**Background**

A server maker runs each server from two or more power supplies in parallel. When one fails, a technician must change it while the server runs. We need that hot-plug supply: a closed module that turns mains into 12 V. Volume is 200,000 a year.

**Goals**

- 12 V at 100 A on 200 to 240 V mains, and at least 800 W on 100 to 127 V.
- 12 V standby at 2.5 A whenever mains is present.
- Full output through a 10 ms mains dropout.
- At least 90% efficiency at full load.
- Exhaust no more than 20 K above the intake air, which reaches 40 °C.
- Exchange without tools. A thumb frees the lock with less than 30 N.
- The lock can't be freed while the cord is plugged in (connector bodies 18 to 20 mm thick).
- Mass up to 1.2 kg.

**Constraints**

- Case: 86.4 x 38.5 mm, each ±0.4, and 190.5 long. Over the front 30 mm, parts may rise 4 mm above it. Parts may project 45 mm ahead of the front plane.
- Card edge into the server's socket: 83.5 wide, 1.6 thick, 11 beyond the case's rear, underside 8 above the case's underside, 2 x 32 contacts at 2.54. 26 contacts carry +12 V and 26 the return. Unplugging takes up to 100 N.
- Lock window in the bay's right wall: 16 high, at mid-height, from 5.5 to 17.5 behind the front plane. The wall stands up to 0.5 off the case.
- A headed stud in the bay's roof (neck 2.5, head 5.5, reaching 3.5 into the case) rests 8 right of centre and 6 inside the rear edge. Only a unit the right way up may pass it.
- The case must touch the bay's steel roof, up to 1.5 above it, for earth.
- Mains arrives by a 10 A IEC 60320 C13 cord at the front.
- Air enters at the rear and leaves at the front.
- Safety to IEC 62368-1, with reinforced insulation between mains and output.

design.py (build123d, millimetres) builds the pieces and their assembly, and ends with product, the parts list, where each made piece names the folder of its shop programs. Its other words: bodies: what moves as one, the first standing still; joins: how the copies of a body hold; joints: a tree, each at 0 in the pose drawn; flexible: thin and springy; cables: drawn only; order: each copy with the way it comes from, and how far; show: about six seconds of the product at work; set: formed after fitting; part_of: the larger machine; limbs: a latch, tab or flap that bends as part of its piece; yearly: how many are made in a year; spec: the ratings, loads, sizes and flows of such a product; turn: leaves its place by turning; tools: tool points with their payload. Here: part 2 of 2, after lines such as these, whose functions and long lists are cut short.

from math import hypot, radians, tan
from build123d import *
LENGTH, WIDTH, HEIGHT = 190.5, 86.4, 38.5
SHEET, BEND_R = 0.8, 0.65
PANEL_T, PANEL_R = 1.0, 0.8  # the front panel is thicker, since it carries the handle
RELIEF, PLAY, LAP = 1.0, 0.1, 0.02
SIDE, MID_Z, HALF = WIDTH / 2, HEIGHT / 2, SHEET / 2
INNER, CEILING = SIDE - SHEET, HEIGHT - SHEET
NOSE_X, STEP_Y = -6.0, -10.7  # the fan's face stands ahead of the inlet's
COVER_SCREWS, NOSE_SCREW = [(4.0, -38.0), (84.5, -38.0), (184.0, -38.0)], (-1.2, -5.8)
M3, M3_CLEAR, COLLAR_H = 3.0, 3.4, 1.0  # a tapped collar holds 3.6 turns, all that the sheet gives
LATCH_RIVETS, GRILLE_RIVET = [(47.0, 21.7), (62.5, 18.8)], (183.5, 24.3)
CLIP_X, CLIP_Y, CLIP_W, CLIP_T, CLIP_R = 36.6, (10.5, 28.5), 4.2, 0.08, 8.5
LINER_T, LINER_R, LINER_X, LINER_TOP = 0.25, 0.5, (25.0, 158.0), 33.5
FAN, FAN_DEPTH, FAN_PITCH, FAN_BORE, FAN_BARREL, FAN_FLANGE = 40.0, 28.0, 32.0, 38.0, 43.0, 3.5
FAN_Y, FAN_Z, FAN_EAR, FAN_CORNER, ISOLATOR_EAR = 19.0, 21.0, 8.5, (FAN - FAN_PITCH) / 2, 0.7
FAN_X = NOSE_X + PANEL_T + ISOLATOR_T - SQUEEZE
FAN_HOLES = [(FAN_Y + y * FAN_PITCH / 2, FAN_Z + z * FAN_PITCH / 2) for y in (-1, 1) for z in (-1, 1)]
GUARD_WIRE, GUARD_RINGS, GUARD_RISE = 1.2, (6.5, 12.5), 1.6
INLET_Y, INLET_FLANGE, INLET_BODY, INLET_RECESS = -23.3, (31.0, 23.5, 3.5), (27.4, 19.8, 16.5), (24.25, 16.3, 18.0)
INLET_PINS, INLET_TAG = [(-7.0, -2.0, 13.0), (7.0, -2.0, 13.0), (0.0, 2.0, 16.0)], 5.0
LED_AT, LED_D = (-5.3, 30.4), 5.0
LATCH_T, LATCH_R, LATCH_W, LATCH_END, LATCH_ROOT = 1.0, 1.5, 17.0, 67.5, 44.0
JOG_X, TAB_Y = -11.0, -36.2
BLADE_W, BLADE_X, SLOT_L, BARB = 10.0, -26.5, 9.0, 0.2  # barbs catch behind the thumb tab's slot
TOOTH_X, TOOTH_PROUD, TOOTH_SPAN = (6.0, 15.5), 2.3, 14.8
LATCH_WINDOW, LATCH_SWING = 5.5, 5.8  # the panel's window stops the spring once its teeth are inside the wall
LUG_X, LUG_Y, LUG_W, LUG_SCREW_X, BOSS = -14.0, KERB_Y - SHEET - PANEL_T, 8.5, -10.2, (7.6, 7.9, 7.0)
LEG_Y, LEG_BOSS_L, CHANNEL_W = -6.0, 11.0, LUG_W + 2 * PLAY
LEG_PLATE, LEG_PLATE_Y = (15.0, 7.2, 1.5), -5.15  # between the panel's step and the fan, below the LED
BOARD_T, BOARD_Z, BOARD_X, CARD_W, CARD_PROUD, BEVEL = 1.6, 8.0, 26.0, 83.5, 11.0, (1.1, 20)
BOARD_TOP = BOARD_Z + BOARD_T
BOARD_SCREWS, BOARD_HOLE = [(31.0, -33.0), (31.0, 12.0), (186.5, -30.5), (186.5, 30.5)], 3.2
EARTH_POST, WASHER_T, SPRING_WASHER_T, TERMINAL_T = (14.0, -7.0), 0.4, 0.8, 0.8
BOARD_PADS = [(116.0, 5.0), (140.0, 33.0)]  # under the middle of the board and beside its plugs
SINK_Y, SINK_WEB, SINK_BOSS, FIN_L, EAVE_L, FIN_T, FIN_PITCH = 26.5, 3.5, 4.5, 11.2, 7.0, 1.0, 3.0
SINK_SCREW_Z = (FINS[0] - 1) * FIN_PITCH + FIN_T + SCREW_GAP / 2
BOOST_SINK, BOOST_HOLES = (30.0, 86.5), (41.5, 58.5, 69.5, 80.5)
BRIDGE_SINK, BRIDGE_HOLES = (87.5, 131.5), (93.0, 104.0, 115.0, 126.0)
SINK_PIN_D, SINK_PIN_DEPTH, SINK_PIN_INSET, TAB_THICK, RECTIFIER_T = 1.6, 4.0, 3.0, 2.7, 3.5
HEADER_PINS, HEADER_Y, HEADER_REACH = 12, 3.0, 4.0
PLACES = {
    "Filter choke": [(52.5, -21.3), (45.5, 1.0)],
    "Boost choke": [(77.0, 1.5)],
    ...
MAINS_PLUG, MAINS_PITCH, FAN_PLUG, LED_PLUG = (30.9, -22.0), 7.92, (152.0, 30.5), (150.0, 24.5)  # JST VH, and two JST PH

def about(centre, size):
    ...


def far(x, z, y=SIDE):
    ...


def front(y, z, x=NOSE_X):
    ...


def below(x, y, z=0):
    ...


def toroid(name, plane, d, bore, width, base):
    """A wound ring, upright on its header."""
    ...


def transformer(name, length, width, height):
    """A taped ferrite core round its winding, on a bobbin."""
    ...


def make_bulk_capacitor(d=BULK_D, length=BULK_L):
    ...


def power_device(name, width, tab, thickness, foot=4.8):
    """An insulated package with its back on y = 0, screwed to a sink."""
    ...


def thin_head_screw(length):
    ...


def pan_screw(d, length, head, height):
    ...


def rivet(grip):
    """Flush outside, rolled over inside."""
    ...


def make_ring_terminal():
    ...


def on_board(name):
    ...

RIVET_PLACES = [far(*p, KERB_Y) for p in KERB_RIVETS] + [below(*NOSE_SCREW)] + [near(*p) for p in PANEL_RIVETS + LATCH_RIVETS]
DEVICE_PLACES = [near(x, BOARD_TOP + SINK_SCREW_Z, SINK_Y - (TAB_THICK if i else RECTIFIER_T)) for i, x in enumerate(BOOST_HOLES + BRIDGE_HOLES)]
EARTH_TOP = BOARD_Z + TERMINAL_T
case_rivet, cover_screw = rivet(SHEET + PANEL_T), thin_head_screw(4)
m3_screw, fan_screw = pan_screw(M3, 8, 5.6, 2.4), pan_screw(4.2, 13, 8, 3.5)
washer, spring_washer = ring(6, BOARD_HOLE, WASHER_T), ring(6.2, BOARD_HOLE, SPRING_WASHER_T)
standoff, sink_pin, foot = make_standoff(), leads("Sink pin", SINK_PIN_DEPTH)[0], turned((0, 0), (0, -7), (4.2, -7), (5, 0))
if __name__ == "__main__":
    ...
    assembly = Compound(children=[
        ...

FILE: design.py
        on_board("Boost diode")[0] * power_device("Boost diode", 10.2, TAB_THICK, 4.6),  # Boost diode-1
        on_board("Bridge rectifier")[0] * power_device("Bridge rectifier", 22, RECTIFIER_T, RECTIFIER_T),  # Bridge rectifier-1
        on_board("Boost choke")[0] * toroid("Boost choke", Plane.YZ, 26, 8, 22, (20, 16)),  # Boost choke-1

        on_board("Output choke")[0] * toroid("Output choke", Plane.XZ, 26, 7, 15, (25, 16)),  # Output choke-1
        on_board("Main transformer")[0] * transformer("Main transformer", 34, 29, 26),  # Main transformer-1
        on_board("Standby transformer")[0] * transformer("Standby transformer", 20, 13.5, 21),  # Standby transformer-1
        on_board("Bulk capacitor")[0] * make_bulk_capacitor(),  # Bulk capacitor-1
        Pos(*EARTH_POST, BOARD_Z) * make_ring_terminal(),  # Earth terminal-1
        *[Pos(x, y) * standoff for x, y in BOARD_SCREWS + [EARTH_POST]],  # Standoff
        *[Pos(x, y, BOARD_TOP) * washer for x, y in BOARD_SCREWS],  # Toothed washer
        Pos(*EARTH_POST, EARTH_TOP) * washer,  # Toothed washer-5
        *[Pos(x, y, BOARD_TOP + WASHER_T) * m3_screw for x, y in BOARD_SCREWS],  # Pan screw
        Pos(*EARTH_POST, EARTH_TOP + WASHER_T) * m3_screw,  # Pan screw-5
        *[place * spring_washer for place in DEVICE_PLACES],  # Spring washer
        *[place * Pos(0, 0, SPRING_WASHER_T) * m3_screw for place in DEVICE_PLACES],  # Device screw
        *[front(y, z, NOSE_X - GUARD_WIRE) * fan_screw for y, z in FAN_HOLES],  # Fan screw
        *[Pos(x, y, HEIGHT) * cover_screw for x, y in COVER_SCREWS + [NOSE_SCREW]],  # Cover screw
        far(LUG_SCREW_X, MID_Z, LUG_Y + PANEL_T) * thin_head_screw(8),  # Handle screw-1
        Location((NOSE_X + PANEL_T + LEG_PLATE[2], LEG_Y, MID_Z), (0, 90, 0)) * pan_screw(2.9, 9.5, 5.5, 2.4),  # Leg screw-1
        *[place * case_rivet for place in RIVET_PLACES],  # Rivet
        far(*GRILLE_RIVET) * rivet(2 * SHEET),  # Grille rivet-1
        *[below(*at, SHEET + LINER_T) * foot for at in BOARD_PADS],  # Board pad
    ])

STEEL = {"material": "galvanised steel DX51D", "finish": "zinc steel"}
ABOVE, BELOW, AHEAD, BEHIND, NEAR, FAR = [0, 0, 1], [0, 0, -1], [-1, 0, 0], [1, 0, 0], [0, -1, 0], [0, 1, 0]
FAN_UNIT = {"bought": "fan 40 x 28 12 V 10 W 30 CFM 700 Pa, ball bearings, PWM", "material": "PBT-GF30 V0", "finish": "black plastic"}
HEADER_UNIT = {"bought": "right-angle pin header 1 x 12, 2.54"}
TAPED, WOUND = {"finish": "#d8c53a plastic", "material": "ferrite"}, {"finish": "copper", "material": "ferrite"}
LARGE_PARTS = [f"{name}-{i + 1}" for name, places in PLACES.items() if name.endswith(("choke", "transformer", "capacitor", "Busbar")) for i in range(len(places))]
DEVICES = ["Bridge rectifier-1", "Transistor-1", "Transistor-2", "Boost diode-1"] + [f"Transistor-{i}" for i in range(3, 7)]
TAG_X = INLET_BODY[2] + INLET_TAG
LIVE_TAG, NEUTRAL_TAG, EARTH_TAG = [[TAG_X, INLET_Y + y, MID_Z + x] for x, y, _ in INLET_PINS]
LIVE_POST, NEUTRAL_POST = [(MAINS_PLUG[0], y, BOARD_TOP + 10) for y in about(MAINS_PLUG[1], MAINS_PITCH)]
LOOM_Y = -41.0  # the fan's and LED's leads pass the mains side between the base liner and the wall
LOOM_GAP = (157.2, 13.5)  # they cross above the short sink, and pass between the main transformer and the output sink


def copies(name, first, last):
    return [f"{name}-{i}" for i in range(first, last + 1)]


def put(names, way, travel=50):
    return {"put": [names] if isinstance(names, str) else names, "from": way, "travel": travel}


def thread(male, start, end, pitch=0.5):
    return {"male": male, "d": M3, "pitch": pitch, "from": list(start), "to": list(end)}


def cable(name, d, colour, *stations):
    return {"name": name, "d": d, "finish": f"{colour} plastic", "through": [["case", list(at), way] for at, way in stations]}


def loom(name, d, source, z, plug):
    return cable(name, d, "black", *source, ((LINER_X[0] - 2, LOOM_Y, z), BEHIND), ((LINER_X[1], LOOM_Y, z), BEHIND), ((LINER_X[1] + 1, -30, z + 3.5), FAR),
                 ((*LOOM_GAP, z + 3), [-1, 2, 0]), ((*plug, BOARD_TOP + 6), BELOW))


def sink_threads(holes):
    return [thread(False, (x, 0, SINK_SCREW_Z), (x, SINK_BOSS, SINK_SCREW_Z)) for x in holes]


def sink_group(name, devices, first):
    return {"group": name, "steps": [{"put": [f"{name}-1"]}, put(copies("Sink pin", first // 2 + 1, first // 2 + 2), BELOW), put(devices, NEAR),
                                     *[put(copies(part, first, first + 3), NEAR) for part in ("Spring washer", "Device screw")]]}


CARD_PINS = {"Boost card-1": copies("Header pin", 1, HEADER_PINS), "Bridge card-1": copies("Header pin", HEADER_PINS + 1, 2 * HEADER_PINS)}
MAINS_SIDE = [*DEVICES, *copies("Device screw", 1, 8), *copies("Spring washer", 1, 8), *copies("Sink pin", 1, 4), *copies("Filter choke", 1, 2),
              *CARD_PINS["Boost card-1"], "Boost card-1", "Boost choke-1", "Bulk capacitor-1", "Boost heat sink-1", "Bridge heat sink-1"]
product = {
    "name": "1200 W hot-plug server power supply",
    "yearly": 200000,
    "part_of": "server",
    "pieces": {
        "Base": {"folder": "base", **STEEL},
        "Cover": {"folder": "cover", **STEEL},
        "Front panel": {"folder": "front_panel", **STEEL},
        "Latch spring": {"folder": "latch_spring", "material": "stainless steel 420", "finish": "stainless steel"},
        "Thumb tab": {"folder": "thumb_tab", "material": "PC-ABS V0", "finish": "#8e2f42 plastic"},
        "Handle": {"folder": "handle", "material": "PA6-GF30 V0", "finish": "black plastic"},
        "Leg plate": {"folder": "leg_plate", **STEEL},
        "Earth clip": {"folder": "earth_clip", "material": "phosphor bronze", "finish": "copper", "flexible": True},
        "Rating label": {"folder": "rating_label", "material": "PET", "finish": "#6ff0d2 plastic"},
        "Barcode label": {"folder": "barcode_label", "material": "PET", "finish": "white plastic"},
        "Base liner": {"folder": "base_liner", "material": "PC V0", "finish": "black plastic", "flexible": True},
        "Cover liner": {"folder": "cover_liner", "material": "PC V0", "finish": "black plastic", "flexible": True},

        "Fan isolator": {"folder": "fan_isolator", "material": "silicone", "finish": "black rubber"},
        # the main board's supervisor needs firmware, which isn't supplied
        "Main board": {"folder": "main_board", "material": "FR4", "finish": "#17692f plastic"},
        "Boost card": {"folder": "boost_card", "material": "FR4", "finish": "#17692f plastic"},
        "Bridge card": {"folder": "bridge_card", "material": "FR4", "finish": "#17692f plastic"},
        "Boost heat sink": {"folder": "boost_sink", "material": "aluminium 6063-T6", "finish": "aluminium", "threads": sink_threads(BOOST_HOLES)},
        "Bridge heat sink": {"folder": "bridge_sink", "material": "aluminium 6063-T6", "finish": "aluminium", "threads": sink_threads(BRIDGE_HOLES)},

        "Output heat sink": {"folder": "output_sink", "material": "aluminium 6063-T6", "finish": "aluminium"},
        "Thermal pad": {"folder": "thermal_pad", "material": "silicone", "finish": "grey rubber"},  # self-adhesive, insulating, 1.5 W/mK
        "Short heat sink": {"folder": "short_sink", "material": "aluminium 6063-T6", "finish": "aluminium"},
        "Short thermal pad": {"folder": "short_pad", "material": "silicone", "finish": "grey rubber"},
        "Busbar": {"folder": "busbar", "material": "copper", "finish": "tin"},
        "Fan frame": {**FAN_UNIT, "grams": 35},
        "Fan rotor": {**FAN_UNIT, "grams": 15},
        "Fan guard": {"bought": "wire finger guard for a 40 mm fan", "material": "steel", "finish": "chrome", "grams": 3},
        "Mains inlet": {"bought": "IEC 60320 C14 inlet 250 V 10 A, snap-in, solder tags", "material": "PA6-GF30 V0", "finish": "#1f6fb5 plastic", "grams": 9},
        "Status LED": {"bought": "green LED 3 mm 2 V 10 mA in a snap-in holder, with leads", "material": "PC V0", "finish": "green plastic", "grams": 1},
        "Header": {**HEADER_UNIT, "material": "PBT-GF30 V0", "finish": "black plastic"},
        "Header pin": {**HEADER_UNIT, "material": "brass", "finish": "tin"},
        "Sink pin": {"bought": "knurled solder pin 1.6, tinned", "material": "brass", "finish": "tin"},
        "Transistor": {"bought": "MOSFET 600 V 99 mOhm, TO-220 full pack, loss 5 W", "finish": "black plastic", "grams": 2},
        "Boost diode": {"bought": "SiC diode 650 V 10 A, TO-220 full pack, loss 4 W", "finish": "black plastic", "grams": 2},
        "Bridge rectifier": {"bought": "bridge rectifier GBU 800 V 25 A, loss 12 W", "finish": "black plastic", "grams": 4},
        "Filter choke": {"bought": "common-mode choke 2 x 3 mH 10 A", **WOUND, "grams": 22},
        "Boost choke": {"bought": "powder-core choke 300 uH 10 A", **WOUND, "grams": 70},
        "Output choke": {"bought": "taped powder-core choke 1.5 uH 100 A", **TAPED, "grams": 55},
        "Main transformer": {"bought": "ferrite transformer 22 : 1 : 1, starts on pins 1, 3 and 5, 1300 VA, 100 kHz, reinforced, loss 9 W", **TAPED, "grams": 130},
        "Standby transformer": {"bought": "flyback transformer EF20, 12 V 3 A, with bias winding, reinforced, loss 1.2 W", **TAPED, "grams": 16},
        "Drive transformer": {"bought": "gate-drive transformer 1 : 1 : 1, starts on pins 1, 4 and 5, reinforced", **TAPED, "grams": 4},
        "Bulk capacitor": {"bought": "electrolytic capacitor 680 uF 420 V 105 C, 25 x 60", "material": "aluminium", "finish": "#2b2b30 plastic", "grams": 48},
        "Earth terminal": {"bought": "crimp ring terminal M3 on the earth lead", "material": "copper", "finish": "tin"},
        "Standoff": {"bought": "flare-in standoff M3, 6 x 7.2, knurled shank for 0.8 sheet", "material": "steel", "finish": "zinc steel", "set": True,
                     "threads": [thread(False, (0, 0, BOARD_Z), (0, 0, 0))]},
        "Toothed washer": {"bought": "toothed lock washer DIN 6798 M3", "material": "steel", "finish": "zinc steel"},
        "Spring washer": {"bought": "spring lock washer DIN 127 M3", "material": "spring steel", "finish": "zinc steel"},
        "Board pad": {"bought": "FOOT 10x7"},
        "Pan screw": {"bought": "ISO7045 M3x8"},
        "Device screw": {"bought": "ISO7045 M3x8"},
        "Fan screw": {"bought": "TAPPING 4.2x13"},
        "Leg screw": {"bought": "TAPPING 2.9x9.5"},
        "Cover screw": {"bought": "thin-head countersunk screw M3 x 4, 120 degrees, cross recess, locking patch", "material": "steel", "finish": "zinc steel",
                        "threads": [thread(True, (0, 0, -SHEET), (0, 0, -4))]},
        "Handle screw": {"bought": "thread-forming countersunk screw 3 x 8, 120 degrees, cross recess", "material": "steel", "finish": "zinc steel",
                         "threads": [thread(True, (0, 0, -SHEET), (0, 0, -8), -1.1)]},
        "Rivet": {"bought": "countersunk tubular rivet 3.5 x 3.2", "material": "steel", "finish": "zinc steel", "set": True},
        "Grille rivet": {"bought": "countersunk tubular rivet 3.5 x 3", "material": "steel", "finish": "zinc steel", "set": True},
    },
    "bodies": {"case": ["Base-1"], "rotor": ["Fan rotor-1"]},
    "joins": [*[[c, "Base-1", "stake"] for c in copies("Standoff", 1, 5) + copies("Rivet", 1, 7)],
              ["Grille rivet-1", "Cover-1", "stake"], *[[c, "Front panel-1", "stake"] for c in copies("Rivet", 1, 5)],
              *[[c, "Latch spring-1", "stake"] for c in copies("Rivet", 6, 7)],
              ["Thumb tab-1", "Latch spring-1", "press"],  # pressed on until the blade's barbs catch
              ["Mains inlet-1", "Front panel-1", "snap"], ["Status LED-1", "Front panel-1", "snap"],
              *[[c, "Cover-1", "snap"] for c in copies("Earth clip", 1, 2)],
              *[[c, "Cover-1", "glue"] for c in ("Rating label-1", "Barcode label-1", "Cover liner-1")],
              ["Base liner-1", "Base-1", "glue"], *[[c, "Base liner-1", "glue"] for c in copies("Board pad", 1, 2)],
              *[[c, "Boost heat sink-1", "press"] for c in copies("Sink pin", 1, 2)], *[[c, "Bridge heat sink-1", "press"] for c in copies("Sink pin", 3, 4)],
              *[[c, "Output heat sink-1", "press"] for c in copies("Sink pin", 5, 6)], *[[c, "Short heat sink-1", "press"] for c in copies("Sink pin", 7, 8)],
              *[["Thermal pad-1", c, "glue"] for c in ("Output heat sink-1", "Main board-1")],
              *[["Short thermal pad-1", c, "glue"] for c in ("Short heat sink-1", "Main board-1")],
              *[[pin, board, "solder"] for card, pins in CARD_PINS.items() for pin in pins for board in (card, "Main board-1")],
              *[[f"{name}-{i + 1}", "Main board-1", "solder"] for name, places in PLACES.items() if name != "Header" for i in range(len(places))],
              # the heavy parts stand in beads of silicone, which aren't drawn
              *[[c, "Main board-1", "glue"] for c in ("Boost choke-1", "Output choke-1", "Main transformer-1", "Bulk capacitor-1")]],
    "joints": [{"name": "fan", "type": "hinge", "on": "case", "moves": "rotor", "at": [FAN_X + FAN_DEPTH / 2, FAN_Y, FAN_Z], "axis": AHEAD}],
    # The leaf bends in a curve: 20 N at the tab moves it 9 and draws the teeth in by 3
    "limbs": [{"name": "latch", "of": "Latch spring-1", "box": [[BLADE_X - 1, -SIDE - 4, -LATCH_W], [LATCH_ROOT, TAB_Y + 2, LATCH_W]],
               "at": [LATCH_ROOT, LATCH_T / 2 - INNER, 0], "axis": BELOW, "range": [0, LATCH_SWING], "with": ["Thumb tab-1"]}],
    # The mains leads are soldered and sleeved to the inlet on the bench; live and neutral end in one locking plug, and earth is green and yellow.
    # The fan's four wires and the LED's two each run in a glass-silicone sleeve, are taped to the liner and end in a plug
    "cables": [
        cable("live", 2.4, "brown", (LIVE_TAG, BEHIND), ((TAG_X + 3, -31, 22), ABOVE), ((TAG_X + 6, -29.5, 31), [1, 1, 0]), (LIVE_POST, BELOW)),
        cable("neutral", 2.4, "blue", (NEUTRAL_TAG, BEHIND), ((TAG_X + 6, -22.5, 32), [1, 1, 0]), (NEUTRAL_POST, BELOW)),
        cable("earth", 2.4, "green", (EARTH_TAG, BEHIND), ((TAG_X + 3, -12, 16), [0, 1, -0.6]), ((EARTH_POST[0] + 10, EARTH_POST[1], BOARD_Z + 1.6), AHEAD)),
        loom("fan", 2.4, [((FAN_X + FAN_DEPTH, FAN_Y - 15, FAN_Z + 12), BEHIND), ((26, -3, 34), NEAR), ((16, -25, 35), NEAR)], 32.0, FAN_PLUG),
        loom("LED", 1.6, [((0, *LED_AT), BEHIND), ((12, -14, 34.5), NEAR), ((12, -32, 34.5), NEAR)], 29.7, LED_PLUG)],
    "order": [
        {"put": ["Base-1"]}, put(copies("Standoff", 1, 5), ABOVE), put("Front panel-1", AHEAD),
        put(copies("Rivet", 1, 2), FAR), put("Rivet-3", BELOW), put(copies("Rivet", 4, 5), NEAR),
        {"put": ["Fan isolator-1"], "path": [[2, 0, 0], [0, 0, 50]]}, {"put": ["Fan frame-1", "Fan rotor-1"], "path": [[3, 0, 0], [0, 0, 50]]},
        put("Fan guard-1", AHEAD), put(copies("Fan screw", 1, 4), AHEAD), put("Handle-1", AHEAD), put("Handle screw-1", FAR), put("Leg plate-1", BEHIND), put("Leg screw-1", BEHIND),
        put("Status LED-1", BEHIND), put("Mains inlet-1", AHEAD),
        {"put": ["Latch spring-1"], "path": [[0, TOOTH_PROUD + SHEET + PLAY, 0], [-90, 0, 0]]}, put(copies("Rivet", 6, 7), NEAR), put("Thumb tab-1", AHEAD),
        put("Earth terminal-1", ABOVE), put("Toothed washer-5", ABOVE), put("Pan screw-5", ABOVE),
        {"put": ["Base liner-1"], "path": [[0, 0, 1], [0, 0.2, 0], [0, 0, 50]]}, put(copies("Board pad", 1, 2), ABOVE),
        # each device goes onto its sink with a film of thermal grease, which isn't drawn
        sink_group("Boost heat sink", DEVICES[:4], 1), sink_group("Bridge heat sink", DEVICES[4:], 5),
        {"group": "output sink", "steps": [{"put": ["Output heat sink-1"]}, put(copies("Sink pin", 5, 6), BELOW), put("Thermal pad-1", BELOW)]},
        {"group": "short sink", "steps": [{"put": ["Short heat sink-1"]}, put(copies("Sink pin", 7, 8), BELOW), put("Short thermal pad-1", BELOW)]},
        {"group": "boost card", "steps": [{"put": ["Boost card-1"]}, put(["Header-1", *CARD_PINS["Boost card-1"]], NEAR)]},
        {"group": "bridge card", "steps": [{"put": ["Bridge card-1"]}, put(["Header-2", *CARD_PINS["Bridge card-1"]], NEAR)]},
        {"group": "electronics", "steps": [{"put": ["Main board-1"]}, put(LARGE_PARTS, ABOVE), put("@Boost heat sink", ABOVE), put("@Bridge heat sink", ABOVE),
                                           put("@output sink", ABOVE), put("@short sink", ABOVE), put("@boost card", ABOVE), put("@bridge card", ABOVE)]},
        # the mains, fan and LED leads are plugged in from above once the board is screwed down
        {"put": ["@electronics"], "path": [[0, 0, 0.3], [0, 1.5, 0], [0, 0, 3], [0, 8, 0], [0, 0, 50]]},
        put(copies("Toothed washer", 1, 4), ABOVE), put(copies("Pan screw", 1, 4), ABOVE),
        {"group": "lid", "steps": [{"put": ["Cover-1"]}, put("Grille rivet-1", FAR),
                                   # each clip goes hook first into its rear slot and is rolled forward until its foot springs under the cover
                                   {"put": copies("Earth clip", 1, 2), "turn": {"at": [CLIP_X + 9, 0, HEIGHT - 3], "axis": FAR, "angle": 90},
                                    "path": [[3, 0, 3], [0, 0, 50]]},
                                   {"put": ["Cover liner-1"], "path": [[0, -5, -1], [0, 0, -50]]}]},
        {"put": ["@lid"], "turn": {"at": [0, SIDE - HALF, SHEET + HALF], "axis": AHEAD, "angle": 7}, "path": [[0, 6, -0.7], [0, 0, 50]]},
        put(copies("Cover screw", 1, 4), ABOVE), put(["Rating label-1", "Barcode label-1"], ABOVE)],
    "show": [{"move": {"latch": LATCH_SWING}, "seconds": 1}, {"move": {"latch": 0}, "seconds": 0.5}, {"light": True, "seconds": 0.5},
             {"move": {"fan": 2880}, "seconds": 4, "steady": True}],
    "spec": {
        "grams": 1000, "volts": 230, "watts": 1200,  # it takes 100 to 240 V, and gives 800 to 900 W on low mains
        "mates": [["Mains inlet-1", "C14"], ["Fan frame-1", "fan 40"], ["Front panel-1", "fan 40 seat"]],
        "swap": {"pull": AHEAD, "grip": "Handle-1", "release": "latch", "tools": False},
        "air": {"in": BEHIND, "watts": 100, "rise": 20},
        "amps": {c: 50 for c in copies("Busbar", 1, 4)},
        # the mains side's pads, and the pins of the inlet and transformers, are live too
        "live": {c: 400 for c in MAINS_SIDE} | {c: 12 for c in copies("Busbar", 1, 4)},
        "loads": [{"on": "Handle-1", "newtons": 100, "way": AHEAD}, {"on": "Main board-1", "newtons": 100, "way": AHEAD},
                  {"on": "Mains inlet-1", "newtons": 60, "way": BEHIND}, {"joint": "latch", "newtons": 60}]},
}
